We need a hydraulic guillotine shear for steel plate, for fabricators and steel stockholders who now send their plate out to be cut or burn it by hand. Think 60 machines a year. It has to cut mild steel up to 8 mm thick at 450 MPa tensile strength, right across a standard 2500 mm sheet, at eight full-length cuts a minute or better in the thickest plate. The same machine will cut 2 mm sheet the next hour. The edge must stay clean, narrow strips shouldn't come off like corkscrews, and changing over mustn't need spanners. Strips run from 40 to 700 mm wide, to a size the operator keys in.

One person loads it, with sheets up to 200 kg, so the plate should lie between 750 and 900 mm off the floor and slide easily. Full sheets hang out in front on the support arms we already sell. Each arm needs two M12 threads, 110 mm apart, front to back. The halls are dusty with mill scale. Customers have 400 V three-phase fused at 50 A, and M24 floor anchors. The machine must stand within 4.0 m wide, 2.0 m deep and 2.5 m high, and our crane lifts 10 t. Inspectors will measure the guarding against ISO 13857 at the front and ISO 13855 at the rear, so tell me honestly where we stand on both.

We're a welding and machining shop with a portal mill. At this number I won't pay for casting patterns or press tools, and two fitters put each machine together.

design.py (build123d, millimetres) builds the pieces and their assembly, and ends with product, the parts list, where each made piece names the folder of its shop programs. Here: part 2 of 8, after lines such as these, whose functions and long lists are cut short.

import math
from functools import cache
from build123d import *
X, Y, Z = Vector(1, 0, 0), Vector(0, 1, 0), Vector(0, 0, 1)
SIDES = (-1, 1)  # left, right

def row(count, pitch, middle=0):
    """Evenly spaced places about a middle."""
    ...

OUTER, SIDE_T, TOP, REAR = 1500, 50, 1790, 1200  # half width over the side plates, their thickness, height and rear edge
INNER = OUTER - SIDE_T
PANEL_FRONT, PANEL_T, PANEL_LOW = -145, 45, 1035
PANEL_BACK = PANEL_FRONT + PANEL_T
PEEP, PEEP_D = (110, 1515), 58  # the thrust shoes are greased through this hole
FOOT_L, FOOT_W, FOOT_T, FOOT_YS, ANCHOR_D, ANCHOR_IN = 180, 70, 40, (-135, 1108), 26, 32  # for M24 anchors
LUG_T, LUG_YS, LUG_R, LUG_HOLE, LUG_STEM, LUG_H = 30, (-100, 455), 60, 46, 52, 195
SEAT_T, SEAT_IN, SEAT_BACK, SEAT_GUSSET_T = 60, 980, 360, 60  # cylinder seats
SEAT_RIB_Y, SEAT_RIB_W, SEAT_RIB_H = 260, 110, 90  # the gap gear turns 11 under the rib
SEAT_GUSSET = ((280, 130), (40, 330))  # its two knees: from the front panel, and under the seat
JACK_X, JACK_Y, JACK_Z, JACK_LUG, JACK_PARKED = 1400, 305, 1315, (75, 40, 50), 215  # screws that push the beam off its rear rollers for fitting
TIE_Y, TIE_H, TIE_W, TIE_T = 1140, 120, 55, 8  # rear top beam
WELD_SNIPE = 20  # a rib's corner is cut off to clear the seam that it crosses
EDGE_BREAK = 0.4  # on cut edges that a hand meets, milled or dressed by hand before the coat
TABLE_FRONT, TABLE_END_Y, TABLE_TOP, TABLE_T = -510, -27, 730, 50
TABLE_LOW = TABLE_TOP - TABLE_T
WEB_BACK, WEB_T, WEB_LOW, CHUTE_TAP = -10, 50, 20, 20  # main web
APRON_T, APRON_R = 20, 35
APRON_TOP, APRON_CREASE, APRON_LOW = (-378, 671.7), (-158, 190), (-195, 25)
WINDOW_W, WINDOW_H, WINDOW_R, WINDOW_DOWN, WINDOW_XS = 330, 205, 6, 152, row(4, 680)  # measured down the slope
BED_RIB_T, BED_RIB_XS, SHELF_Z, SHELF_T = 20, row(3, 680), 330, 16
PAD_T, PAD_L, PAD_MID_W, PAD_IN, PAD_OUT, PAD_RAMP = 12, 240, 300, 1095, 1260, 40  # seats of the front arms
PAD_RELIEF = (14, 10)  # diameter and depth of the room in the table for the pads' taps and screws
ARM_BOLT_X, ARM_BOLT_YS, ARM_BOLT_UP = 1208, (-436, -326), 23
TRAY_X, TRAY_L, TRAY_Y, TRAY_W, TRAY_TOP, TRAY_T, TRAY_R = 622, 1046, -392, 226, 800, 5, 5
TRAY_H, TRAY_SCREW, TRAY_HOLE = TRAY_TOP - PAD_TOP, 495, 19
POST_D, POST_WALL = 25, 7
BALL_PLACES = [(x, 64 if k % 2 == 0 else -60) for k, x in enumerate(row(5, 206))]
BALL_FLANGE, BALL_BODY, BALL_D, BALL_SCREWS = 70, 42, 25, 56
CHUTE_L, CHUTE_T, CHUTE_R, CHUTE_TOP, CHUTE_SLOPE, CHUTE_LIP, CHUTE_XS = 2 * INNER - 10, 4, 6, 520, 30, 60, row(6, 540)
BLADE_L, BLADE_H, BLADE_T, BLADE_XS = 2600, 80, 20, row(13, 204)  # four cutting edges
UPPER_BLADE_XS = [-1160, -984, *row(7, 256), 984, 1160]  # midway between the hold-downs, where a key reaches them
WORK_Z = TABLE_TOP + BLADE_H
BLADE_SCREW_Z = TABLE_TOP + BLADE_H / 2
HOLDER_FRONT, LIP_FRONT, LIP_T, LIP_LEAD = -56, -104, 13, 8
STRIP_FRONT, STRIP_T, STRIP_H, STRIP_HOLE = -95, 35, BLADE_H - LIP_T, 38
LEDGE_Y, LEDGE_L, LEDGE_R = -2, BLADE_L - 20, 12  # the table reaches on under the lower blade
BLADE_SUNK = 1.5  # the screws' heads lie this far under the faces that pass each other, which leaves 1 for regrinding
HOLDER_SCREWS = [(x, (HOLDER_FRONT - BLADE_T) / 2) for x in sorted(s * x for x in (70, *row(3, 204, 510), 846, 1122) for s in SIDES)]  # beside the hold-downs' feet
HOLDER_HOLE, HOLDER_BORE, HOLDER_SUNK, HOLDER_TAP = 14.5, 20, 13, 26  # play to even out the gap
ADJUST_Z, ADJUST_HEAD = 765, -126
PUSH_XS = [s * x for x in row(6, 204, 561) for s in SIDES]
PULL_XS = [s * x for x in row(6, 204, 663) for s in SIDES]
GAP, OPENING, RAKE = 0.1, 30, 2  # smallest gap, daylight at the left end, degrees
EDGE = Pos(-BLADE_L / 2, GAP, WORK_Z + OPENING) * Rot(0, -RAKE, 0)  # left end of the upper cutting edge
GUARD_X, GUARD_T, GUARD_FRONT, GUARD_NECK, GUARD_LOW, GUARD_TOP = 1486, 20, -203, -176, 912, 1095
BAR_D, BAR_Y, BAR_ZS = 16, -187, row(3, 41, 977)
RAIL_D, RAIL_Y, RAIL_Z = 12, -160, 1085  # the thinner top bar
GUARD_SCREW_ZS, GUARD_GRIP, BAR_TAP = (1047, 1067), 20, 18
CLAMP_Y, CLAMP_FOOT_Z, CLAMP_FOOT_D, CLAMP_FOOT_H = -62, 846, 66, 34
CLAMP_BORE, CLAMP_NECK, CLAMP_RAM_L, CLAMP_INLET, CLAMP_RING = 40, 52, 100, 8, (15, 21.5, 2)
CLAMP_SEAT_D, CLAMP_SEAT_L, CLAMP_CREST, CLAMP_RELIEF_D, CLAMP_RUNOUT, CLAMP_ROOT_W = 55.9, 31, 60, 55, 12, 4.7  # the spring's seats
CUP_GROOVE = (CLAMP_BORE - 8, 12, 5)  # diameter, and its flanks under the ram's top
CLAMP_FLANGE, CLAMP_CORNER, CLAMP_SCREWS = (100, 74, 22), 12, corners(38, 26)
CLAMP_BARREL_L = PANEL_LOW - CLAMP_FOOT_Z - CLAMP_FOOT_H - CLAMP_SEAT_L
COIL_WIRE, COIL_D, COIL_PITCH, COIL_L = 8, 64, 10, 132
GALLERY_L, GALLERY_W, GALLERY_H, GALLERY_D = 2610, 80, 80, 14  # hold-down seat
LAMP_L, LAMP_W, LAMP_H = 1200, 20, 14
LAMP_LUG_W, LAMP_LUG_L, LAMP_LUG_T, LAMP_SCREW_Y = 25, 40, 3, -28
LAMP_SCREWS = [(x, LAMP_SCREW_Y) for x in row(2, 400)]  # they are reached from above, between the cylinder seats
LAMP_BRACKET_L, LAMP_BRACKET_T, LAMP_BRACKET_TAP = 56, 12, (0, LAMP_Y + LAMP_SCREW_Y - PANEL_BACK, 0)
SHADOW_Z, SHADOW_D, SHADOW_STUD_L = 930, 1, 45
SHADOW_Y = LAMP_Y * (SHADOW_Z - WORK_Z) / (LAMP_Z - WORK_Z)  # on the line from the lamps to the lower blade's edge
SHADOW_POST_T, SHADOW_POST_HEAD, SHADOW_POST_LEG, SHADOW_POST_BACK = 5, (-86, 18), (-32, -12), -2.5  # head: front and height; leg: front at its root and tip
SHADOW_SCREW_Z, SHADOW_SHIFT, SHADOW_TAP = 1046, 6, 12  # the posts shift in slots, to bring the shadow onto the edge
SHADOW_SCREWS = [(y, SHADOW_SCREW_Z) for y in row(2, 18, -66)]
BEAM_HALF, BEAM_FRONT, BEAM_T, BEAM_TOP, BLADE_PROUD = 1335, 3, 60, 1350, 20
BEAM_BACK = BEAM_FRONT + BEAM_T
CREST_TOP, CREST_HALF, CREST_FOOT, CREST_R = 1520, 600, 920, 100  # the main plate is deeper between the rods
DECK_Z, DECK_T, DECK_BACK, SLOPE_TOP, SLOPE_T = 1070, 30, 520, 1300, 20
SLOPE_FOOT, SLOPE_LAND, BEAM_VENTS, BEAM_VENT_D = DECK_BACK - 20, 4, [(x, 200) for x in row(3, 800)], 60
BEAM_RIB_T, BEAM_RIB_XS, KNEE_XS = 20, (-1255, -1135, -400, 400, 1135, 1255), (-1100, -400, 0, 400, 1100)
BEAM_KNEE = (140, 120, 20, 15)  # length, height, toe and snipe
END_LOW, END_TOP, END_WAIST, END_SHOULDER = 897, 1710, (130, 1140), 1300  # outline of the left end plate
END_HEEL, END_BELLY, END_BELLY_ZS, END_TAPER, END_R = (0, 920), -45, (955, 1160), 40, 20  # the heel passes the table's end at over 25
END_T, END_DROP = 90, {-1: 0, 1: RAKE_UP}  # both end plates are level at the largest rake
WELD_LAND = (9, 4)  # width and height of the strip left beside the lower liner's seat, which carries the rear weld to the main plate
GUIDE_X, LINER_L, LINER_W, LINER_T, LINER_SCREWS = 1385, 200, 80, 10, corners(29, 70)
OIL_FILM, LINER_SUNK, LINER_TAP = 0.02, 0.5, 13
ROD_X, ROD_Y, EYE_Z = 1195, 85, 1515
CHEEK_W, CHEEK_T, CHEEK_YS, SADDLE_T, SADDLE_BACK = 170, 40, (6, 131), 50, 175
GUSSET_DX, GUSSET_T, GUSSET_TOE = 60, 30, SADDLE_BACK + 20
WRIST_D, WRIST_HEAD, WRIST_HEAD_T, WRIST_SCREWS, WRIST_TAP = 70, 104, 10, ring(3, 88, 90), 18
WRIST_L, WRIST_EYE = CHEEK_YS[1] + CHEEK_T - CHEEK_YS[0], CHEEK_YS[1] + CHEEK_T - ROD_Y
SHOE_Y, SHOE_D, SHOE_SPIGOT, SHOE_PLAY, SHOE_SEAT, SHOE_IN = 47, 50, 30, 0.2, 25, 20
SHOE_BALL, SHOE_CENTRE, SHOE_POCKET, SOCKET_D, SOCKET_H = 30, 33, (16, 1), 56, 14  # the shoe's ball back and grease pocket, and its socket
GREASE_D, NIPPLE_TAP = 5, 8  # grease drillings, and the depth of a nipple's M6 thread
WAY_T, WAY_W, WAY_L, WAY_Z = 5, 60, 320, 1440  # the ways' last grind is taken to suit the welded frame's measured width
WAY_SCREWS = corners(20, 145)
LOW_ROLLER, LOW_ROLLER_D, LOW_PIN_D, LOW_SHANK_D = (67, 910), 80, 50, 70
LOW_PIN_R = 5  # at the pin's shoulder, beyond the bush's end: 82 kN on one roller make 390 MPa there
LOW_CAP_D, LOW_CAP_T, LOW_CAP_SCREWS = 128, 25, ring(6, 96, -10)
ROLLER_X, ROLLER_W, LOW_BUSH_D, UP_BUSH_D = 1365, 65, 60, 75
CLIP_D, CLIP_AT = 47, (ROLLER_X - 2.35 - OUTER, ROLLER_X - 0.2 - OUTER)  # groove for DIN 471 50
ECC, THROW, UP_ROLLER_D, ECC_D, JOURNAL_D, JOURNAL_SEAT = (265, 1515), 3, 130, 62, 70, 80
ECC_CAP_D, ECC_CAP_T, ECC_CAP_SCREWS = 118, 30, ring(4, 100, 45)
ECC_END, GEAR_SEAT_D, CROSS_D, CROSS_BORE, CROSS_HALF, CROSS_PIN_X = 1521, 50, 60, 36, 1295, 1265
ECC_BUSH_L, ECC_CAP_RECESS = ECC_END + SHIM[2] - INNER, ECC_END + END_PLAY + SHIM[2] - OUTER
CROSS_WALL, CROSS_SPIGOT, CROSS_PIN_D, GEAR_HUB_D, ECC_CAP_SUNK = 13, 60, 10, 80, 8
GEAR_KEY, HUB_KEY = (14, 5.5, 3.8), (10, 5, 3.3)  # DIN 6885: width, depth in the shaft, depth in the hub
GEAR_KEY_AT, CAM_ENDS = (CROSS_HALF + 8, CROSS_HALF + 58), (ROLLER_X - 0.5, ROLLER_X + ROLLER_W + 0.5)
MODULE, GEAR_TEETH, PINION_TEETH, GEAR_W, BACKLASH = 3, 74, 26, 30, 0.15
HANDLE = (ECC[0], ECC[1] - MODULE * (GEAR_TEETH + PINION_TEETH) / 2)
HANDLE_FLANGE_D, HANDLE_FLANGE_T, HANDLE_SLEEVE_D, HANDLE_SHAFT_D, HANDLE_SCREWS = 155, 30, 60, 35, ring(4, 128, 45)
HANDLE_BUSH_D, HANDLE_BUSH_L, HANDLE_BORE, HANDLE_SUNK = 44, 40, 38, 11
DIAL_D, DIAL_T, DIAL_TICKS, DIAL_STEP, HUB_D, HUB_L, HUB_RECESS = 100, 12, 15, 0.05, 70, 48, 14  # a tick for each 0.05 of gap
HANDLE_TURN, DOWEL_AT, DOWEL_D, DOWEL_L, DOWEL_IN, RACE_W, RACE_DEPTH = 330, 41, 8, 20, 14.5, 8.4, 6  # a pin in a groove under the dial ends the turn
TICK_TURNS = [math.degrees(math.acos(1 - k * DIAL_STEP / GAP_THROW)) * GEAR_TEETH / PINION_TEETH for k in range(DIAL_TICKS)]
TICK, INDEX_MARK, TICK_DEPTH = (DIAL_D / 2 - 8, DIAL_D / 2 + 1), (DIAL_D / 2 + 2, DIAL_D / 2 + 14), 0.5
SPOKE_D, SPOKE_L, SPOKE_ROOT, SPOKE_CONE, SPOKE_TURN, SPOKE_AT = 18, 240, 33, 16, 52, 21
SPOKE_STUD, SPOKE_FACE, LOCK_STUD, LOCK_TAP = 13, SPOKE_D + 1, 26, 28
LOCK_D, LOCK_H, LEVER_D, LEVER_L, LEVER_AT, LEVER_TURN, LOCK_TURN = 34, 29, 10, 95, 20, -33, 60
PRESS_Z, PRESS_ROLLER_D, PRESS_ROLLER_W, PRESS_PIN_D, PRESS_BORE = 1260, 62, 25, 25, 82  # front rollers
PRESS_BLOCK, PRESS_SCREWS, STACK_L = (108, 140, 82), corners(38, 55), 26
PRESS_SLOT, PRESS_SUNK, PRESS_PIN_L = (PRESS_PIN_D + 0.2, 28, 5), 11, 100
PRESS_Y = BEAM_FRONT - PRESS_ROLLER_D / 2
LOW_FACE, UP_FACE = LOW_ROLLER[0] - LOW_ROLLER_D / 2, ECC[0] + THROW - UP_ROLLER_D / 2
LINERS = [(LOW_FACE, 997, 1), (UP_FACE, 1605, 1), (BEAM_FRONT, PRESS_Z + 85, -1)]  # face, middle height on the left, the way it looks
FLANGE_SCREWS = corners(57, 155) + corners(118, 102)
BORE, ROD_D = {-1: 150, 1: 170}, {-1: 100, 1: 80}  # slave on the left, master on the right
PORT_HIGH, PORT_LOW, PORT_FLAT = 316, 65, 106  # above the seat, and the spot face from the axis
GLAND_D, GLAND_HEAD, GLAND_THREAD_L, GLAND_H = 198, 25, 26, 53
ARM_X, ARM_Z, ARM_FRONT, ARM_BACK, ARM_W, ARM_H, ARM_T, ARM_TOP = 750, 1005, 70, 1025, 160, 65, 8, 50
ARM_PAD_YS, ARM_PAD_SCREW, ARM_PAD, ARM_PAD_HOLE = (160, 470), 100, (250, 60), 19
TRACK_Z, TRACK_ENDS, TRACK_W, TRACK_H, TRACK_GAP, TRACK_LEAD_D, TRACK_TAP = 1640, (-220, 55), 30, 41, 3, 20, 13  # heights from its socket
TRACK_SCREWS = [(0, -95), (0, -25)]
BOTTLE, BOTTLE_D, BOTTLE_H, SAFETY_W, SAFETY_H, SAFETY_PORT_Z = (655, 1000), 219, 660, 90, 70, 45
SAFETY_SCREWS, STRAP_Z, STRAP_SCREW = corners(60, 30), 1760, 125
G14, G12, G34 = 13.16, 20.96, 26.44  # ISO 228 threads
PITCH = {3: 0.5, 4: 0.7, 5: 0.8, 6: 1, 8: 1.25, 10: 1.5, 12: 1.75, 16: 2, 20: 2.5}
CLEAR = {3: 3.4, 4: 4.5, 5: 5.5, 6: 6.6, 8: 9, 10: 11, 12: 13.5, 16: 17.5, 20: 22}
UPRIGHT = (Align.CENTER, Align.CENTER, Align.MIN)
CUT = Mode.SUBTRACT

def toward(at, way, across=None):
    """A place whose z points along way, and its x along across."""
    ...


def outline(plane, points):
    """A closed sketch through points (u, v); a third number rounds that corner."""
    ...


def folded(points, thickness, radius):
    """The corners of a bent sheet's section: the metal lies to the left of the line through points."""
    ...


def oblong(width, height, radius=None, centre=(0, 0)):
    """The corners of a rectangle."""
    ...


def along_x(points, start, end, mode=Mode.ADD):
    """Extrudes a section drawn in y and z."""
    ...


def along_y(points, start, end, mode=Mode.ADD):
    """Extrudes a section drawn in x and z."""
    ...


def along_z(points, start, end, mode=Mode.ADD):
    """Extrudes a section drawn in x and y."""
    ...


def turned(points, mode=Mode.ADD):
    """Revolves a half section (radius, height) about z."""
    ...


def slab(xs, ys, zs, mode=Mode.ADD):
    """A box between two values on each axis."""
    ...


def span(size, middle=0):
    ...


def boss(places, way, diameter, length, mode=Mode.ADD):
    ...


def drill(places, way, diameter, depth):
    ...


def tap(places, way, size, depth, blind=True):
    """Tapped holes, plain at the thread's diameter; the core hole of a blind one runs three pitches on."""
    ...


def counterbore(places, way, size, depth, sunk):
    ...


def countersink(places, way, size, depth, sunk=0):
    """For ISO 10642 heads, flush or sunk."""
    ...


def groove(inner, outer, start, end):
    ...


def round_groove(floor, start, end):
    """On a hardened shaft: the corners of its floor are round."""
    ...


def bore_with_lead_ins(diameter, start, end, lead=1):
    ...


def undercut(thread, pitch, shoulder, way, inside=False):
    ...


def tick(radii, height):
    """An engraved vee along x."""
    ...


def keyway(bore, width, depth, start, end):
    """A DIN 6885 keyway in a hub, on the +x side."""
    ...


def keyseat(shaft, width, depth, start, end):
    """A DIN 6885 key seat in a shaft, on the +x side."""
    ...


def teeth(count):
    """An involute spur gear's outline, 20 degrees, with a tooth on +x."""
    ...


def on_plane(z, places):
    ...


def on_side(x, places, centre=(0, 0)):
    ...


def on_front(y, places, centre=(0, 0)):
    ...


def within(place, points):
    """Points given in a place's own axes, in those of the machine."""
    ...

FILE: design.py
def make_cylinder_seat():
    """Turned over, it serves the other side."""
    with BuildPart() as seat:
        slab((SEAT_IN - ROD_X, INNER - ROD_X), (PANEL_BACK - ROD_Y, SEAT_BACK - ROD_Y), span(SEAT_T))
        drill([(0, 0, -SEAT_T / 2)], Z, GLAND_D, SEAT_T)
        tap(on_plane(-SEAT_T / 2, FLANGE_SCREWS), Z, 20, SEAT_T, blind=False)
    return seat.part


GUSSET_LEAD, SEAT_RIB_L = (ROD_Y - PANEL_BACK, TRACK_Z - TOP + SEAT_T), INNER - SEAT_IN - SEAT_GUSSET_T


def make_seat_gusset():
    """It also carries a rod's position sensor."""
    length = SEAT_BACK - PANEL_BACK
    with BuildPart() as gusset:
        along_x([(0, 0), (length, 0), (length, -SEAT_GUSSET[0][1]), *[(y, -z) for y, z in SEAT_GUSSET], (0, -SEAT_GUSSET[1][1])], *span(SEAT_GUSSET_T))
        drill(on_side(-SEAT_GUSSET_T / 2, [GUSSET_LEAD]), X, TRACK_LEAD_D, SEAT_GUSSET_T)
        drill(on_side(-SEAT_GUSSET_T / 2, TRACK_SCREWS, GUSSET_LEAD), X, CLEAR[6], SEAT_GUSSET_T)
    return gusset.part


def make_seat_rib():
    with BuildPart() as rib:
        slab(span(SEAT_RIB_L), (0, SEAT_RIB_W), (-SEAT_RIB_H, 0))
    return rib.part


def make_jack_lug():
    """The screw's axis is y, and the side plate lies toward +x."""
    length, thickness, height = JACK_LUG
    with BuildPart() as lug:
        slab((INNER - JACK_X - length, INNER - JACK_X), (0, thickness), span(height))
        tap([(0, 0, 0)], Y, 16, thickness, blind=False)
    return lug.part


def make_rear_beam():
    with BuildPart() as beam:
        slab(span(2 * INNER), (0, TIE_W), (-TIE_H, 0))
        slab(span(2 * INNER), (TIE_T, TIE_W), (TIE_T - TIE_H, -TIE_T), CUT)
        tap([(BOTTLE[0] + s * STRAP_SCREW, 0, STRAP_Z - TOP) for s in SIDES], Y, 8, TIE_T, blind=False)
    return beam.part


def make_lifting_lug():
    """It stands out from the side plate along x; the top is z = 0."""
    with BuildPart() as lug:
        along_y([(0, 0), (0, -LUG_H), (LUG_STEM, -LUG_H), (LUG_STEM, -2 * LUG_R), (2 * LUG_R, -2 * LUG_R, LUG_R), (2 * LUG_R, 0, LUG_R)], *span(LUG_T))
        drill([(LUG_R, -LUG_T / 2, -LUG_R)], Y, LUG_HOLE, LUG_T)
    return lug.part


def make_foot():
    with BuildPart() as foot:
        Box(FOOT_W, FOOT_L, FOOT_T, align=UPRIGHT)
        drill([(0, ANCHOR_IN - FOOT_L / 2, 0)], Z, ANCHOR_D, FOOT_T)
    return foot.part


# ======== Bed and table
APRON_WAY = (Vector(0, *APRON_CREASE) - Vector(0, *APRON_TOP)).normalized()  # down the slope
APRON_IN = X.cross(APRON_WAY)


def apron_back(z):
    """Where the leaning web's inner face is at a height."""
    start = Vector(0, *APRON_TOP) + APRON_IN * APRON_T
    return (start + APRON_WAY * ((z - start.Z) / APRON_WAY.Z)).Y


PAD_RELIEFS = [(s * TRAY_X + e * TRAY_SCREW, TRAY_Y) for s in SIDES for e in SIDES] + [(x, y) for x in row(2, 2 * ARM_BOLT_X) for y in ARM_BOLT_YS]
TABLE_ENDS = [[(s * OUTER, TABLE_END_Y), (s * LEDGE_L / 2, TABLE_END_Y, LEDGE_R), (s * LEDGE_L / 2, LEDGE_Y)] for s in SIDES]


def make_table_plate():
    """Its rear edge carries the lower blade, and stands back at both ends, so that the beam's end plates leave room for a finger."""
    with BuildPart() as plate:
        along_z([(-OUTER, TABLE_FRONT), (OUTER, TABLE_FRONT), *TABLE_ENDS[1], *TABLE_ENDS[0][::-1]], -TABLE_T, 0)
        ledge = plate.edges().filter_by(Axis.X).group_by(Axis.Y)[-1]
        chamfer(plate.edges().filter_by_position(Axis.Y, TABLE_FRONT - 1, TABLE_END_Y - 1) + ledge, EDGE_BREAK)
        tap(on_plane(0, HOLDER_SCREWS), -Z, 12, HOLDER_TAP)
        drill(on_plane(0, PAD_RELIEFS), -Z, *PAD_RELIEF)
    return plate.part


def make_main_web():
    with BuildPart() as web:
        slab(span(2 * INNER), (-WEB_T, 0), (WEB_LOW, TABLE_LOW))
        chamfer(web.edges().filter_by(Axis.X).group_by(Axis.Z)[0], EDGE_BREAK)
        tap([(x, 0, CHUTE_TOP + CHUTE_LIP / 2) for x in CHUTE_XS], -Y, 10, CHUTE_TAP)
    return web.part


def make_front_web():
    """It leans back under the table and kicks forward at the floor."""
    middle = Vector(0, *APRON_TOP) + APRON_WAY * (WINDOW_DOWN + WINDOW_H / 2)
    with BuildPart() as web:
        along_x(folded([APRON_TOP, APRON_CREASE, APRON_LOW], APRON_T, APRON_R), -INNER, INNER)
        chamfer(web.edges().filter_by(Axis.X).sort_by(Axis.Z)[:2], EDGE_BREAK)
        for x in WINDOW_XS:
            extrude(outline(Plane(middle + X * x, x_dir=X, z_dir=APRON_IN), oblong(WINDOW_W, WINDOW_H, WINDOW_R)), APRON_T, dir=APRON_IN, mode=CUT)
        chamfer([edge for face in web.faces() for window in face.inner_wires() for edge in window.edges()], EDGE_BREAK)
    return web.part


def make_bed_rib():
    face, top = WEB_BACK - WEB_T, APRON_TOP[1]
    with BuildPart() as rib:
        along_x([(face, SHELF_Z), (face, TABLE_LOW - WELD_SNIPE), (face - WELD_SNIPE, TABLE_LOW), (apron_back(top), TABLE_LOW), (apron_back(top), top), (apron_back(SHELF_Z), SHELF_Z)], *span(BED_RIB_T))
    return rib.part


def make_bed_shelf():
    with BuildPart() as shelf:
        slab(span(2 * INNER), (apron_back(SHELF_Z - SHELF_T), WEB_BACK - WEB_T), (-SHELF_T, 0))
    return shelf.part


def make_adjusting_strip():
    with BuildPart() as strip:
        slab(span(BLADE_L), (0, STRIP_T), (0, STRIP_H))
        drill([(x, 0, BLADE_SCREW_Z - TABLE_TOP) for x in BLADE_XS], Y, STRIP_HOLE, STRIP_T)
        tap([(x, 0, ADJUST_Z - TABLE_TOP) for x in PUSH_XS], Y, 16, STRIP_T, blind=False)
        drill([(x, 0, ADJUST_Z - TABLE_TOP) for x in PULL_XS], Y, CLEAR[16], STRIP_T)
    return strip.part


def make_blade_holder():
    """It is screwed down to the table; its lip lies on the adjusting strip and takes the hold-downs' feet."""
    with BuildPart() as holder:
        along_x([(HOLDER_FRONT, 0), (-BLADE_T, 0), (-BLADE_T, BLADE_H), (LIP_FRONT + LIP_LEAD, BLADE_H), (LIP_FRONT, BLADE_H - LIP_LEAD), (LIP_FRONT, BLADE_H - LIP_T),
                 (HOLDER_FRONT, BLADE_H - LIP_T)], *span(BLADE_L))
        drill([(x, HOLDER_FRONT, BLADE_H / 2) for x in BLADE_XS], Y, CLEAR[12], -BLADE_T - HOLDER_FRONT)
        tap([(x, HOLDER_FRONT, ADJUST_Z - TABLE_TOP) for x in PULL_XS], Y, 16, -BLADE_T - HOLDER_FRONT, blind=False)
        drill(on_plane(BLADE_H, HOLDER_SCREWS), -Z, HOLDER_HOLE, BLADE_H)
        drill(on_plane(BLADE_H, HOLDER_SCREWS), -Z, HOLDER_BORE, HOLDER_SUNK)
    return holder.part


def blade(places):
    """Ground square, countersunk on both faces so that all four edges can be used."""
    with BuildPart() as bar:
        Box(BLADE_L, BLADE_T, BLADE_H)
        for s in SIDES:
            countersink([(x, s * BLADE_T / 2, 0) for x in places], Y * -s, 12, BLADE_T / 2, BLADE_SUNK)
    return bar.part


def make_blade():
    return blade(BLADE_XS)


def make_upper_blade():
    return blade(UPPER_BLADE_XS)


def end_pad(side):
    with BuildPart() as pad:
        along_y([(side * x, z) for x, z in ((0, 0), (PAD_OUT + PAD_RAMP - PAD_IN, 0), (PAD_OUT + PAD_RAMP - PAD_IN, 1), (PAD_OUT - PAD_IN, PAD_T), (0, PAD_T))], 0, PAD_L)
        chamfer(pad.edges().group_by(Axis.Z)[-1].filter_by_position(Axis.X, *span(PAD_L)), EDGE_BREAK)
        tap([(side * (ARM_BOLT_X - PAD_IN), y - TABLE_FRONT, 0) for y in ARM_BOLT_YS], Z, 12, PAD_T, blind=False)
        tap([(side * (TRAY_X + TRAY_SCREW - PAD_IN), TRAY_Y - TABLE_FRONT, 0)], Z, 10, PAD_T, blind=False)
    return pad.part


def make_left_pad():
    return end_pad(-1)


def make_right_pad():
    return end_pad(1)


def make_middle_pad():
    with BuildPart() as pad:
        slab(span(PAD_MID_W), (0, PAD_L), (0, PAD_T))
        chamfer(pad.edges().group_by(Axis.Z)[-1], EDGE_BREAK)
        tap([(s * (TRAY_X - TRAY_SCREW), TRAY_Y - TABLE_FRONT, 0) for s in SIDES], Z, 10, PAD_T, blind=False)
    return pad.part


TRAY_SECTION = [(TRAY_W / 2, -TRAY_H), (TRAY_W / 2, 0), (-TRAY_W / 2, 0), (-TRAY_W / 2, -TRAY_H)]


def make_ball_tray():
    with BuildPart() as tray:
        along_x(folded(TRAY_SECTION, TRAY_T, TRAY_R), *span(TRAY_L - 2 * TRAY_T))
        chamfer(tray.edges().filter_by(Axis.X).group_by(Axis.Z)[0], EDGE_BREAK)
        drill(on_plane(0, BALL_PLACES), -Z, BALL_BODY + 1, TRAY_T)
        tap([(x + dx, y, 0) for x, y in BALL_PLACES for dx in row(2, BALL_SCREWS)], -Z, 5, TRAY_T, blind=False)
        drill([(s * TRAY_SCREW, 0, 0) for s in SIDES], -Z, TRAY_HOLE, TRAY_T)  # the screws' heads sink in and bear on the posts
    return tray.part


def make_tray_end():
    half = TRAY_W / 2
    with BuildPart() as end:
        along_x([(half, -TRAY_H), (half, 0, TRAY_R + TRAY_T), (-half, 0, TRAY_R + TRAY_T), (-half, -TRAY_H)], *span(TRAY_T))
    return end.part


def make_tray_post():
    with BuildPart() as post:
        Cylinder(POST_D / 2, TRAY_H - TRAY_T, align=UPRIGHT)
        Hole(POST_D / 2 - POST_WALL)
    return post.part


def make_ball_unit():
    height = WORK_Z - TRAY_TOP
    with BuildPart() as unit:
        turned([(0, -20), (BALL_BODY / 2, -20, 6), (BALL_BODY / 2, 0), (BALL_FLANGE / 2, 0), (BALL_FLANGE / 2, 3), (20, 3), (12, 6), (0, 6)])
        with Locations((0, 0, height - BALL_D / 2)):
            Sphere(BALL_D / 2)
        drill([(x, 0, 0) for x in row(2, BALL_SCREWS)], Z, CLEAR[5], 3)
    return unit.part


CHUTE_TOE = CHUTE_TOP / math.tan(math.radians(CHUTE_SLOPE))
CHUTE_SECTION = [(0, CHUTE_TOP + CHUTE_LIP), (0, CHUTE_TOP), (CHUTE_TOE, 0), (CHUTE_TOE + CHUTE_LIP, 0)]


def make_chute():
    with BuildPart() as chute:
        along_x(folded(CHUTE_SECTION, CHUTE_T, CHUTE_R), *span(CHUTE_L))
        top, toe = chute.faces().sort_by(Axis.Z)[-1], chute.faces().sort_by(Axis.Y)[-1]
        chamfer((top.edges() + toe.edges()).filter_by(Axis.X), EDGE_BREAK)
        drill([(x, 0, CHUTE_TOP + CHUTE_LIP / 2) for x in CHUTE_XS], Y, CLEAR[10], CHUTE_T)
    return chute.part


# ======== Finger guard
def guard_bracket(bar_hole, rail_hole):
    with BuildPart() as bracket:
        along_x([(PANEL_FRONT, GUARD_LOW), (PANEL_FRONT, GUARD_TOP), (GUARD_NECK, GUARD_TOP, 4), (GUARD_NECK, PANEL_LOW + 20), (GUARD_FRONT, PANEL_LOW),
                 (GUARD_FRONT, GUARD_LOW, 4)], *span(GUARD_T))
        drill([(-GUARD_T / 2, BAR_Y, z) for z in BAR_ZS], X, bar_hole, GUARD_T)
        drill([(-GUARD_T / 2, RAIL_Y, RAIL_Z)], X, rail_hole, GUARD_T)
        for z in GUARD_SCREW_ZS:
            counterbore([(0, GUARD_FRONT, z)], Y, 8, PANEL_FRONT - GUARD_FRONT, PANEL_FRONT - GUARD_FRONT - GUARD_GRIP)
    return bracket.part


def make_end_bracket():
    return guard_bracket(CLEAR[6], CLEAR[6])


def make_middle_bracket():
    return guard_bracket(BAR_D + 0.2, RAIL_D + 0.2)


def guard_bar(diameter):
    half = GUARD_X - GUARD_T / 2
    with BuildPart() as bar:
        Cylinder(diameter / 2, 2 * half)
        for s in SIDES:
            tap([(0, 0, s * half)], Z * -s, 6, BAR_TAP)
    return bar.part


def make_guard_bar():
    return guard_bar(BAR_D)


def make_guard_rail():
    return guard_bar(RAIL_D)


# ======== Hold-downs: single acting; the return spring is screwed onto barrel and ram
def coil_groove(base, start, end):
    """The groove that the spring's end is screwed into, between two heights; base is the height of the spring's foot."""
    root, crest, half = CLAMP_SEAT_D / 2, CLAMP_CREST / 2 + 0.5, CLAMP_ROOT_W / 2
    flank = half + (crest - root) * math.tan(math.radians(30))
    with BuildPart() as turn:
        with BuildLine():
            Helix(COIL_PITCH, COIL_PITCH, root)
        sweep(outline(Plane.XZ, [(root, -half), (crest, -flank), (crest, flank), (root, half)]), is_frenet=True)
    wire = base + COIL_WIRE / 2 + COIL_PITCH / 4
    return [Pos(0, 0, wire + k * COIL_PITCH) * Rot(0, 0, 90) * turn.part for k in range(math.floor((start - flank - wire) / COIL_PITCH), math.ceil((end + flank - wire) / COIL_PITCH))]


COIL_BASE = CLAMP_FOOT_Z + CLAMP_FOOT_H


def spring_seat(base, shoulder, way):
    """It stands on a shoulder, with a run-out for the tool."""
    start, end = sorted((shoulder + way * CLAMP_RUNOUT, shoulder + way * CLAMP_SEAT_L))
    with BuildPart() as seat:
        boss([(0, 0, start)], Z, CLAMP_CREST, end - start)
        for turn in coil_groove(base, start, end):
            add(turn, mode=CUT)
        boss([(0, 0, shoulder)], Z * way, CLAMP_RELIEF_D, CLAMP_RUNOUT)
    return seat.part


def make_hold_down_barrel():
    """The face that bears on the seat is z = 0."""
    width, depth, thickness = CLAMP_FLANGE
    seat_end = -thickness - CLAMP_SEAT_L
    with BuildPart() as barrel:
        along_z(oblong(width, depth, CLAMP_CORNER), -thickness, 0)
        add(spring_seat(COIL_BASE - PANEL_LOW, -thickness, -1))
        turned([(0, seat_end), (CLAMP_NECK / 2, seat_end), (CLAMP_NECK / 2, 1 - CLAMP_BARREL_L), (CLAMP_NECK / 2 - 1, -CLAMP_BARREL_L), (0, -CLAMP_BARREL_L)])
        turned([(0, -thickness), (CLAMP_BORE / 2, -thickness), (CLAMP_BORE / 2, 3 - CLAMP_BARREL_L), (CLAMP_BORE / 2 + 1, -CLAMP_BARREL_L), (0, -CLAMP_BARREL_L)], CUT)
        drill([(0, 0, 0)], -Z, CLAMP_INLET, thickness)
        groove(*CLAMP_RING[:2], -CLAMP_RING[2], 0)
        drill(on_plane(0, CLAMP_SCREWS), -Z, CLEAR[10], thickness)
    return barrel.part


RAM_SHOULDER = CLAMP_FOOT_H + CLAMP_SEAT_L
RAM_TOP, RAM_D = RAM_SHOULDER + CLAMP_RAM_L, CLAMP_BORE - 0.06


def make_hold_down_ram():
    """The sole is z = 0."""
    floor, low, high = CUP_GROOVE
    lip = floor / 2 + 0.75
    with BuildPart() as piston:
        turned([(0, 0), (CLAMP_FOOT_D / 2 - 2, 0), (CLAMP_FOOT_D / 2, 2), (CLAMP_FOOT_D / 2, CLAMP_FOOT_H), (0, CLAMP_FOOT_H)])
        add(spring_seat(CLAMP_FOOT_H, CLAMP_FOOT_H, 1))
        turned([(0, RAM_SHOULDER), (RAM_D / 2, RAM_SHOULDER), (RAM_D / 2, RAM_TOP - low), (lip, RAM_TOP - low), (lip, RAM_TOP - 3), (lip - 1.3, RAM_TOP), (0, RAM_TOP)])
        groove(floor, CLAMP_BORE, RAM_TOP - low, RAM_TOP - high)  # the U-cup is stretched over the low lip
    return piston.part


def make_hold_down_spring():
    with BuildPart() as spring:
        with BuildLine() as coil:
            Helix(COIL_PITCH, COIL_L - COIL_WIRE, COIL_D / 2, center=(0, 0, COIL_WIRE / 2))
        with BuildSketch(Plane(coil.line @ 0, z_dir=coil.line % 0)):
            Circle(COIL_WIRE / 2)
        sweep(is_frenet=True)
    return spring.part


def make_lamp():
    """It shines down from z = 0, and lies on its brackets by two lugs."""
    with BuildPart() as lamp:
        along_x(oblong(LAMP_W, LAMP_H, 2, (0, LAMP_H / 2)), *span(LAMP_L))
        for x, _ in LAMP_SCREWS:
            slab(span(LAMP_LUG_W, x), (-LAMP_LUG_L, 0), (0, LAMP_LUG_T))
        drill(on_plane(0, LAMP_SCREWS), Z, CLEAR[4], LAMP_LUG_T)
    return lamp.part


def make_lamp_bracket():
    """It stands on the front panel's back, which is y = 0."""
    with BuildPart() as bracket:
        slab(span(LAMP_LUG_W), (0, LAMP_BRACKET_L), (-LAMP_BRACKET_T, 0))
        tap([LAMP_BRACKET_TAP], -Z, 4, LAMP_BRACKET_T, blind=False)
    return bracket.part


def make_shadow_post():
    """It hangs on an end of the hold-down seat; y and z are the machine's."""
    (front, height), (root, tip), back = SHADOW_POST_HEAD, SHADOW_POST_LEG, SHADOW_POST_BACK
    (low, high), foot = span(height, SHADOW_SCREW_Z), SHADOW_Z - 6
    with BuildPart() as post:
        along_x([(front, low, 3), (root, low, 5), (tip, foot, 3), (back, foot, 3), (back, high, 3), (front, high, 3)], *span(SHADOW_POST_T))
        for at in SHADOW_SCREWS:
            along_x(oblong(CLEAR[5] + SHADOW_SHIFT, CLEAR[5], CLEAR[5] / 2, at), *span(SHADOW_POST_T), CUT)
        drill([(-SHADOW_POST_T / 2, SHADOW_Y, SHADOW_Z)], X, CLEAR[3], SHADOW_POST_T)
    return post.part


SHADOW_NUT_X = GALLERY_L / 2 + SHADOW_POST_T
SHADOW_HALF = SHADOW_NUT_X + 4


def make_shadow_wire():
    """Nuts on its swaged M3 studs draw it taut."""
    with BuildPart() as wire:
        Cylinder(SHADOW_D / 2, 2 * SHADOW_HALF)
        for s in SIDES:
            boss([(0, 0, s * SHADOW_HALF)], Z * -s, 3, SHADOW_STUD_L)
    return wire.part


# ======== Blade beam: a welded triangular section
def edge_z(x):
    """Height of the upper cutting edge."""
    return WORK_Z + OPENING + (x + BLADE_L / 2) * math.tan(math.radians(RAKE))


SLOPE_FALL = (SLOPE_TOP - DECK_Z - DECK_T) / (SLOPE_FOOT - BEAM_BACK)
SLOPE_DEEP = SLOPE_T * math.hypot(1, SLOPE_FALL)  # the back plate's thickness, taken upright
UPPER_BLADE_SCREWS = within(EDGE, [(BLADE_L / 2 + x, BLADE_SUNK, BLADE_H / 2) for x in UPPER_BLADE_XS])

def make_beam_plate():
    seat = BLADE_H / math.cos(math.radians(RAKE))
    ends, crest = (-BEAM_HALF, BEAM_HALF), [(BEAM_HALF, BEAM_TOP), (CREST_FOOT, BEAM_TOP, CREST_R), (CREST_HALF, CREST_TOP, CREST_R)]
    with BuildPart() as plate:
        along_y([(x, edge_z(x) + BLADE_PROUD) for x in ends] + crest + [(-x, *rest) for x, *rest in crest[::-1]], BEAM_FRONT, BEAM_BACK)
        along_y([(x, edge_z(x)) for x in ends] + [(x, edge_z(x) + seat) for x in ends[::-1]], 0, GAP + BLADE_T, CUT)
        tap(UPPER_BLADE_SCREWS, Y, 12, BEAM_BACK, blind=False)
    return plate.part


def make_beam_deck():
    with BuildPart() as deck:
        slab(span(2 * BEAM_HALF), (BEAM_BACK, DECK_BACK), (0, DECK_T))
        tap([(s * ARM_X + e * ARM_PAD_SCREW, y, 0) for s in SIDES for e in SIDES for y in ARM_PAD_YS], Z, 16, DECK_T, blind=False)
    return deck.part


def make_beam_back():
    """Its edges are bevelled to meet the main plate and the deck."""
    deck, land = DECK_Z + DECK_T, SLOPE_LAND
    with BuildPart() as back:
        along_x([(BEAM_BACK, SLOPE_TOP), (SLOPE_FOOT - land / SLOPE_FALL, deck + land), (SLOPE_FOOT - land / SLOPE_FALL, deck), (SLOPE_FOOT - SLOPE_DEEP / SLOPE_FALL, deck),
                 (BEAM_BACK, SLOPE_TOP - SLOPE_DEEP)], *span(2 * BEAM_HALF))
        drill(on_plane(SLOPE_TOP, BEAM_VENTS), -Z, BEAM_VENT_D, 120)  # lifting and vent holes
    return back.part


def make_beam_rib():
    deck, tip = DECK_Z + DECK_T, SLOPE_FOOT - SLOPE_DEEP / SLOPE_FALL - WELD_SNIPE
    with BuildPart() as rib:
        along_x([(BEAM_BACK, deck + WELD_SNIPE), (BEAM_BACK + WELD_SNIPE, deck), (tip, deck), (tip, deck + WELD_SNIPE * SLOPE_FALL), (BEAM_BACK, SLOPE_TOP - SLOPE_DEEP)],
                *span(BEAM_RIB_T))
    return rib.part


def knee(length, height, toe, snipe, thickness):
    """A rib under a corner, with blunt toes."""
    with BuildPart() as rib:
        along_x([(0, -snipe), (snipe, 0), (length, 0), (length, -toe), (toe, -height), (0, -height)], *span(thickness))
    return rib.part


def make_beam_knee():
    return knee(*BEAM_KNEE, BEAM_RIB_T)


SHOE_FEED_X = END_T - SHOE_SEAT + 1


def end_plate(side):
    """Carries the three guide liners and the thrust shoe; x = 0 lies on the main plate's end."""
    low, up, front, drop = LOW_FACE - LINER_T, UP_FACE - LINER_T, BEAM_FRONT + LINER_T, END_DROP[side]
    under, over = END_BELLY_ZS
    shape = [(END_HEEL[0], END_LOW), (low, END_LOW), (low, END_WAIST[1], END_R), END_WAIST, (up, END_SHOULDER), (up, END_TOP), (front, END_TOP),
             (front, over + END_TAPER, END_R), (END_BELLY, over), (END_BELLY, under), END_HEEL]
    with BuildPart() as plate:
        along_x([(y, z - drop, *rest) for y, z, *rest in shape], 0, side * END_T)
        slab((0, side * WELD_LAND[0]), (low, low + WELD_LAND[1]), span(LINER_L, LINERS[0][1] - drop))
        for face, middle, way in LINERS:
            tap(on_front(face - way * LINER_T, LINER_SCREWS, (side * (GUIDE_X - BEAM_HALF), middle - drop)), Y * -way, 6, LINER_TAP)
        drill([(side * END_T, SHOE_Y, EYE_Z)], X * -side, SHOE_SPIGOT, SHOE_SEAT)
        # from the nipple behind the side plate's hole, grease reaches the room under the shoe
        tap([(side * END_T, *PEEP)], X * -side, 6, NIPPLE_TAP, blind=False)
        drill([(side * END_T, *PEEP)], X * -side, GREASE_D, SHOE_SEAT + 3)
        tap([(side * SHOE_FEED_X, front, EYE_Z)], Y, 6, NIPPLE_TAP, blind=False)
        drill([(side * SHOE_FEED_X, front, EYE_Z)], Y, GREASE_D, PEEP[0] + 3 - front)
    return plate.part


def make_left_end_plate():
    return end_plate(-1)


def make_right_end_plate():
    return end_plate(1)


def make_guide_liner():
    with BuildPart() as liner:
        slab(span(LINER_W), span(LINER_L), (-LINER_T, -OIL_FILM))
        with Locations(*[toward(at, -Z) for at in on_plane(0, LINER_SCREWS)]):
            Cone(1.12 * 6 + LINER_SUNK, 3, 0.62 * 6 + LINER_SUNK, align=UPRIGHT, mode=CUT)  # the heads lie under the rollers' track
        drill(on_plane(0, LINER_SCREWS), -Z, CLEAR[6], LINER_T)
    return liner.part


SHOE_H = INNER - WAY_T - SHOE_PLAY - BEAM_HALF - END_T


def make_shoe_socket():
    """Pressed into the end plate, whose face is z = 0."""
    spigot = SHOE_SPIGOT / 2 + 0.035
    with BuildPart() as socket:
        turned([(0, -SHOE_IN), (spigot - 1, -SHOE_IN), (spigot, 2 - SHOE_IN), (spigot, 0), (SOCKET_D / 2, 0), (SOCKET_D / 2, SOCKET_H), (0, SOCKET_H)])
        with Locations((0, 0, SHOE_CENTRE)):
            Sphere(SHOE_BALL + OIL_FILM, mode=CUT)
        drill([(0, 0, -SHOE_IN)], Z, SHOE_POCKET[0], SHOE_IN + SOCKET_H)
    return socket.part


def make_thrust_shoe():
    """Its flat face slides on the way at 6.5 MPa, and its ball back rocks in the socket as the rake changes."""
    with BuildPart() as shoe:
        Cylinder(SHOE_D / 2, SHOE_H, align=UPRIGHT)
        with Locations((0, 0, SHOE_CENTRE)):
            Sphere(SHOE_BALL, mode=Mode.INTERSECT)
        drill([(0, 0, SHOE_H)], -Z, *SHOE_POCKET)
        drill([(0, 0, 0)], Z, GREASE_D, SHOE_H)
    return shoe.part


def make_thrust_way():
    with BuildPart() as way:
        Box(WAY_W, WAY_L, WAY_T, align=UPRIGHT)
        countersink(on_plane(WAY_T, WAY_SCREWS), -Z, 5, WAY_T)
    return way.part


def make_clevis_saddle():
    with BuildPart() as saddle:
        slab(span(CHEEK_W + 10), (BEAM_FRONT, SADDLE_BACK), (0, SADDLE_T))
    return saddle.part


def make_clevis_gusset():
    with BuildPart() as gusset:
        along_x([(BEAM_BACK, SLOPE_TOP), (GUSSET_TOE, SLOPE_TOP - (GUSSET_TOE - BEAM_BACK) * SLOPE_FALL), (SADDLE_BACK, BEAM_TOP), (BEAM_BACK, BEAM_TOP)], *span(GUSSET_T))
    return gusset.part


def clevis_cheek(tapped):
    half, low = CHEEK_W / 2, BEAM_TOP + SADDLE_T - EYE_Z
    with BuildPart() as cheek:
        along_y([(-half, low), (half, low), (half, half - 10, half - 10), (-half, half - 10, half - 10)], 0, CHEEK_T)
        drill([(0, 0, 0)], Y, WRIST_D, CHEEK_T)
        if tapped:
            tap(on_front(CHEEK_T, WRIST_SCREWS), -Y, 8, WRIST_TAP)
    return cheek.part


def make_front_cheek():
    return clevis_cheek(False)


def make_rear_cheek():
    return clevis_cheek(True)


WRIST_FIT, WRIST_GROOVES = WRIST_D - 0.04, {"run-out for the wheel": (WRIST_D - 2.5, (-3, 0)), "grease groove": (WRIST_D - 2, span(7, -WRIST_EYE))}


def make_wrist_pin():
    """It is drilled to grease the eye bearing."""
    radius, head = WRIST_FIT / 2, WRIST_HEAD / 2
    with BuildPart() as pin:
        turned([(0, -WRIST_L), (radius - 2, -WRIST_L), (radius, 4 - WRIST_L), (radius, 0), (head, 0), (head, WRIST_HEAD_T - 1), (head - 1, WRIST_HEAD_T), (0, WRIST_HEAD_T)])
        for floor, flanks in WRIST_GROOVES.values():
            round_groove(floor, *flanks)
        drill(on_plane(0, WRIST_SCREWS), Z, CLEAR[8], WRIST_HEAD_T)
        tap([(0, 0, WRIST_HEAD_T)], -Z, 6, NIPPLE_TAP, blind=False)
        drill([(0, 0, WRIST_HEAD_T)], -Z, GREASE_D, WRIST_HEAD_T + WRIST_EYE + 3)
        drill([(0, 0, -WRIST_EYE)], X, GREASE_D - 1, radius)
    return pin.part


# ======== Guide rollers and the blade gap
def roller(diameter, bore):
    with BuildPart() as wheel:
        Cylinder(diameter / 2, ROLLER_W, align=UPRIGHT)
        chamfer(wheel.edges().filter_by(GeomType.CIRCLE), 1.5)
        bore_with_lead_ins(bore, 0, ROLLER_W)
    return wheel.part


def make_lower_roller():
    return roller(LOW_ROLLER_D, LOW_BUSH_D)


def make_upper_roller():
    return roller(UP_ROLLER_D, UP_BUSH_D)


def make_roller_pin():
    """Its flange is the round cap on the side plate; the flange's seat is z = 0."""
    shoulder, ring_at = ROLLER_X + ROLLER_W + 0.2 - OUTER, CLIP_AT[1]
    pin, shank = LOW_PIN_D / 2 - 0.03, LOW_SHANK_D / 2 - 0.01
    with BuildPart() as stud:
        turned([(0, ring_at - 6), (pin - 1, ring_at - 6), (pin, ring_at - 5), (pin, shoulder, LOW_PIN_R), (shank - 1, shoulder), (shank, shoulder + 2), (shank, 0), (LOW_CAP_D / 2, 0),
                (LOW_CAP_D / 2, LOW_CAP_T - 2), (LOW_CAP_D / 2 - 2, LOW_CAP_T), (0, LOW_CAP_T)])
        groove(CLIP_D, LOW_PIN_D, *CLIP_AT)
        drill(on_plane(0, LOW_CAP_SCREWS), Z, CLEAR[12], LOW_CAP_T)
    return stud.part


CAM_D = ECC_D - 0.06


def make_eccentric():
    """z is the distance from the machine's middle; the throw and the key lie on +x."""
    (start, end), tip = CAM_ENDS, CROSS_HALF - CROSS_SPIGOT
    spigot, seat, journal = CROSS_BORE / 2 - 0.02, GEAR_SEAT_D / 2 - 0.01, JOURNAL_D / 2 - 0.03
    with BuildPart() as shaft:
        turned([(0, tip), (spigot - 1.5, tip), (spigot, tip + 3), (spigot, CROSS_HALF), (seat - 1, CROSS_HALF), (seat, CROSS_HALF + 1), (seat, end),
                (journal, end), (journal, ECC_END - 1), (journal - 1, ECC_END), (0, ECC_END)])
        boss([(THROW, 0, start)], Z, CAM_D, end - start)
        keyseat(GEAR_SEAT_D, *GEAR_KEY[:2], *GEAR_KEY_AT)
        drill([(-CROSS_BORE / 2, 0, CROSS_PIN_X)], X, CROSS_PIN_D, CROSS_BORE)
    return shaft.part


def make_eccentric_cap():
    with BuildPart() as cap:
        turned([(JOURNAL_SEAT / 2, 0), (ECC_CAP_D / 2, 0), (ECC_CAP_D / 2, ECC_CAP_T - 1.5), (ECC_CAP_D / 2 - 1.5, ECC_CAP_T), (0, ECC_CAP_T), (0, ECC_CAP_RECESS),
                (JOURNAL_SEAT / 2, ECC_CAP_RECESS)])
        counterbore(on_plane(ECC_CAP_T, ECC_CAP_SCREWS), -Z, 6, ECC_CAP_T, ECC_CAP_SUNK)
    return cap.part


def make_cross_shaft():
    """A tube, bored at both ends for the eccentrics' spigots."""
    with BuildPart() as shaft:
        Cylinder(CROSS_D / 2, 2 * CROSS_HALF)
        Hole(CROSS_D / 2 - CROSS_WALL)
        for s in SIDES:
            drill([(0, 0, s * CROSS_HALF)], Z * -s, CROSS_BORE, CROSS_SPIGOT + 2)
        drill([(-CROSS_D / 2, 0, s * CROSS_PIN_X) for s in SIDES], X, CROSS_PIN_D, CROSS_D)
    return shaft.part


GEAR_HUB_L = ROLLER_X - 0.5 - CROSS_HALF


def gear_hub():
    radius = GEAR_HUB_D / 2
    turned([(0, 0), (radius, 0), (radius, GEAR_HUB_L - 1), (radius - 1, GEAR_HUB_L), (0, GEAR_HUB_L)])
    bore_with_lead_ins(GEAR_SEAT_D, 0, GEAR_HUB_L)
    keyway(GEAR_SEAT_D, GEAR_KEY[0], GEAR_KEY[2], 0, GEAR_HUB_L)


def make_gap_gear():
    with BuildPart() as gear:
        extrude(teeth(GEAR_TEETH), GEAR_W, dir=Z)
        gear_hub()
    return gear.part


def make_roller_collar():
    """It takes the gear's place on the left eccentric."""
    with BuildPart() as collar:
        gear_hub()
    return collar.part


HUB_X = OUTER + HANDLE_FLANGE_T
SLEEVE_END = CROSS_HALF + GEAR_W + 5
HANDLE_KEY = (HUB_X + 2, HUB_X + 27)
PINION_L = HUB_X + HUB_L - HUB_RECESS - 3 - CROSS_HALF


def make_gap_pinion():
    end, shaft = PINION_L, HANDLE_SHAFT_D / 2 - 0.025
    with BuildPart() as pinion:
        extrude(teeth(PINION_TEETH), GEAR_W, dir=Z)
        turned([(0, 0), (28, 0), (28, SLEEVE_END - CROSS_HALF), (shaft, SLEEVE_END - CROSS_HALF), (shaft, end - 1), (shaft - 1, end), (0, end)])
        keyseat(HANDLE_SHAFT_D, *HUB_KEY[:2], *(x - CROSS_HALF for x in HANDLE_KEY))
        tap([(0, 0, end)], -Z, 12, LOCK_TAP)
    return pinion.part


def make_handle_bearing():
    sleeve, end = HANDLE_SLEEVE_D / 2 - 0.02, SLEEVE_END - OUTER
    with BuildPart() as bearing:
        turned([(0, end), (sleeve - 2, end), (sleeve - 2, -SIDE_T - 3), (sleeve, -SIDE_T), (sleeve, 0), (HANDLE_FLANGE_D / 2, 0), (HANDLE_FLANGE_D / 2, HANDLE_FLANGE_T - 2),
                (HANDLE_FLANGE_D / 2 - 2, HANDLE_FLANGE_T), (0, HANDLE_FLANGE_T)])
        drill([(0, 0, end)], Z, HANDLE_BORE, HANDLE_FLANGE_T - end)
        for mouth, way in ((end, 1), (HANDLE_FLANGE_T, -1)):
            seat, floor = HANDLE_BUSH_D / 2, mouth + way * (HANDLE_BUSH_L + 1)
            turned([(0, mouth), (seat + 0.6, mouth), (seat, mouth + way), (seat, floor), (0, floor)], CUT)
        counterbore(on_plane(HANDLE_FLANGE_T, HANDLE_SCREWS), -Z, 10, HANDLE_FLANGE_T, HANDLE_SUNK)
        drill([(0, DOWEL_AT, HANDLE_FLANGE_T)], -Z, DOWEL_D, DOWEL_IN)
        add(Rot(0, 0, 90) * tick(INDEX_MARK, HANDLE_FLANGE_T), mode=CUT)
    return bearing.part


HUB = toward((HUB_X, *HANDLE), X, Z)
SPOKES = [Pos(0, 0, SPOKE_AT) * Rot(0, 0, SPOKE_TURN - 90 + turn) * Rot(0, 90 - SPOKE_CONE, 0) * Pos(0, 0, SPOKE_ROOT) for turn in (0, 180)]
LOCK = HUB * Pos(0, 0, HUB_L - HUB_RECESS) * Rot(0, 0, LEVER_TURN - 90)
RACE_END = math.degrees((RACE_W - DOWEL_D) / 2 / DOWEL_AT)
RACE = (HANDLE_TURN - RACE_END, 2 * RACE_END - HANDLE_TURN)  # where the groove starts, and how far round it goes


def make_handle_hub():
    """Hub and dial; from stop to stop, less than one turn, it opens the gap from 0.1 to 0.8 mm."""
    with BuildPart() as hub:
        turned([(0, 0), (DIAL_D / 2, 0), (DIAL_D / 2, DIAL_T - 1), (DIAL_D / 2 - 1, DIAL_T), (HUB_D / 2, DIAL_T), (HUB_D / 2, HUB_L - 2), (HUB_D / 2 - 2, HUB_L), (0, HUB_L)])
        drill([(0, 0, 0)], Z, HANDLE_SHAFT_D, HUB_L)
        drill([(0, 0, HUB_L)], -Z, LOCK_D + 12, HUB_RECESS)
        keyway(HANDLE_SHAFT_D, HUB_KEY[0], HUB_KEY[2], 0, HUB_L - HUB_RECESS)
        for place in SPOKES:
            with Locations(place):
                Cylinder(SPOKE_FACE / 2, 10, align=UPRIGHT, mode=CUT)
            with Locations(place * Rot(180, 0, 0)):
                Cylinder(5, SPOKE_ROOT - 10, align=UPRIGHT, mode=CUT)
        with BuildSketch():
            with BuildLine(mode=Mode.PRIVATE) as race:
                CenterArc((0, 0), DOWEL_AT, *RACE)
            SlotArc(race.edges()[0], RACE_W)
        extrude(amount=RACE_DEPTH, dir=Z, mode=CUT)
        mark = tick(TICK, DIAL_T)
        with Locations(*[Rot(0, 0, turn) for turn in TICK_TURNS]):
            add(mark, mode=CUT)
    return hub.part


def make_spoke():
    length, radius = SPOKE_L - SPOKE_ROOT, SPOKE_D / 2
    with BuildPart() as spoke:
        turned([(0, -SPOKE_STUD), (4, -SPOKE_STUD), (5, 1 - SPOKE_STUD), (5, 0), (radius - 1.5, 0), (radius - 1.5, 80), (radius, 84), (radius, length, 3), (0, length)])
        undercut(10, PITCH[10], 0, -1)
    return spoke.part


def make_lock_screw():
    """It draws the hub onto the bearing's flange, and so holds the gap."""
    with BuildPart() as screw:
        turned([(0, -LOCK_STUD), (4.8, -LOCK_STUD), (6, 1.2 - LOCK_STUD), (6, 0), (LOCK_D / 2 + 5, 0), (LOCK_D / 2 + 5, 5), (LOCK_D / 2, 5), (LOCK_D / 2, LOCK_H - 2), (LOCK_D / 2 - 2, LOCK_H), (0, LOCK_H)])
        undercut(12, PITCH[12], 0, -1)
        drill([(-LOCK_D / 2, 0, LEVER_AT)], X, LEVER_D, LOCK_D)
    return screw.part


LEVER_FIT = LEVER_D + 0.03


def make_lock_lever():
    radius = LEVER_FIT / 2
    with BuildPart() as lever:
        turned([(0, 2 - LOCK_D / 2), (radius - 0.5, 2 - LOCK_D / 2), (radius, 3 - LOCK_D / 2), (radius, LEVER_L, 2), (0, LEVER_L)])
    return lever.part


def make_plunger_housing():
    """It stands on the front panel's back; its slots keep the roller's pin level."""
    height, (width, depth, corner) = PRESS_BLOCK[2], PRESS_SLOT
    with BuildPart() as housing:
        Box(*PRESS_BLOCK, align=UPRIGHT)
        drill([(0, 0, 0)], Z, PRESS_BORE, height)
        along_x([(-width / 2, height), (-width / 2, height - depth, corner), (width / 2, height - depth, corner), (width / 2, height)], *span(PRESS_BLOCK[0]), CUT)
        counterbore(on_plane(height, PRESS_SCREWS), -Z, 10, height, PRESS_SUNK)
    return housing.part


PRESS_AXLE, PRESS_SET_X = PRESS_Y - PANEL_BACK - STACK_L, 26
PLUNGER_H, FORK_W, FORK_FLOOR, PRESS_PIN_FIT = PRESS_AXLE + 20, PRESS_ROLLER_W + 0.1, PRESS_AXLE - PRESS_ROLLER_D / 2 - 2, PRESS_PIN_D - 0.01


def make_plunger():
    height = PLUNGER_H
    with BuildPart() as plunger:
        Cylinder(PRESS_BORE / 2 - 0.04, height, align=UPRIGHT)
        chamfer(plunger.edges().filter_by(GeomType.CIRCLE), 1)
        slab(span(FORK_W), span(PRESS_BORE), (FORK_FLOOR, height), CUT)
        drill([(-PRESS_BORE / 2, 0, PRESS_AXLE)], X, PRESS_PIN_D, PRESS_BORE)
        tap([(PRESS_SET_X, 0, height)], -Z, 6, height - PRESS_AXLE, blind=False)
    return plunger.part


def make_plunger_pin():
    with BuildPart() as pin:
        Cylinder(PRESS_PIN_FIT / 2, PRESS_PIN_L)
        chamfer(pin.edges().filter_by(GeomType.CIRCLE), 1)
    return pin.part


def make_disc_stack():
    """Six discs 80 x 36 x 3 in series, 9.3 kN as fitted: 7.8 kN on the lower rollers, against 3.4 from the beam's overhang.
    In a cut, the plate's side thrust (a fifth to a third of the force) seats the beam; the rods' offset takes a tenth."""
    rise, thickness = STACK_L / 6, 3
    with BuildPart() as stack:
        for k in range(6):
            low, high = (k * rise, (k + 1) * rise - thickness)[::1 if k % 2 == 0 else -1]
            turned([(40, low), (40, low + thickness), (39, low + thickness), (19, high + thickness), (18, high + thickness), (18, high), (19, high), (39, low)])
    return stack.part


# ======== Main cylinders
def barrel_ports(side):
    """The way each looks, its height, thread, spot face and drilling."""
    return [(Y, PORT_HIGH, G12, 42, 16), (Y, PORT_LOW, G12, 42, 16)] + [(-X, PORT_LOW, G14, 24, 7)] * (side > 0)


GLAND_THREAD, BARREL_THREAD_L = {side: BORE[side] + 10 for side in SIDES}, GLAND_THREAD_L + 6
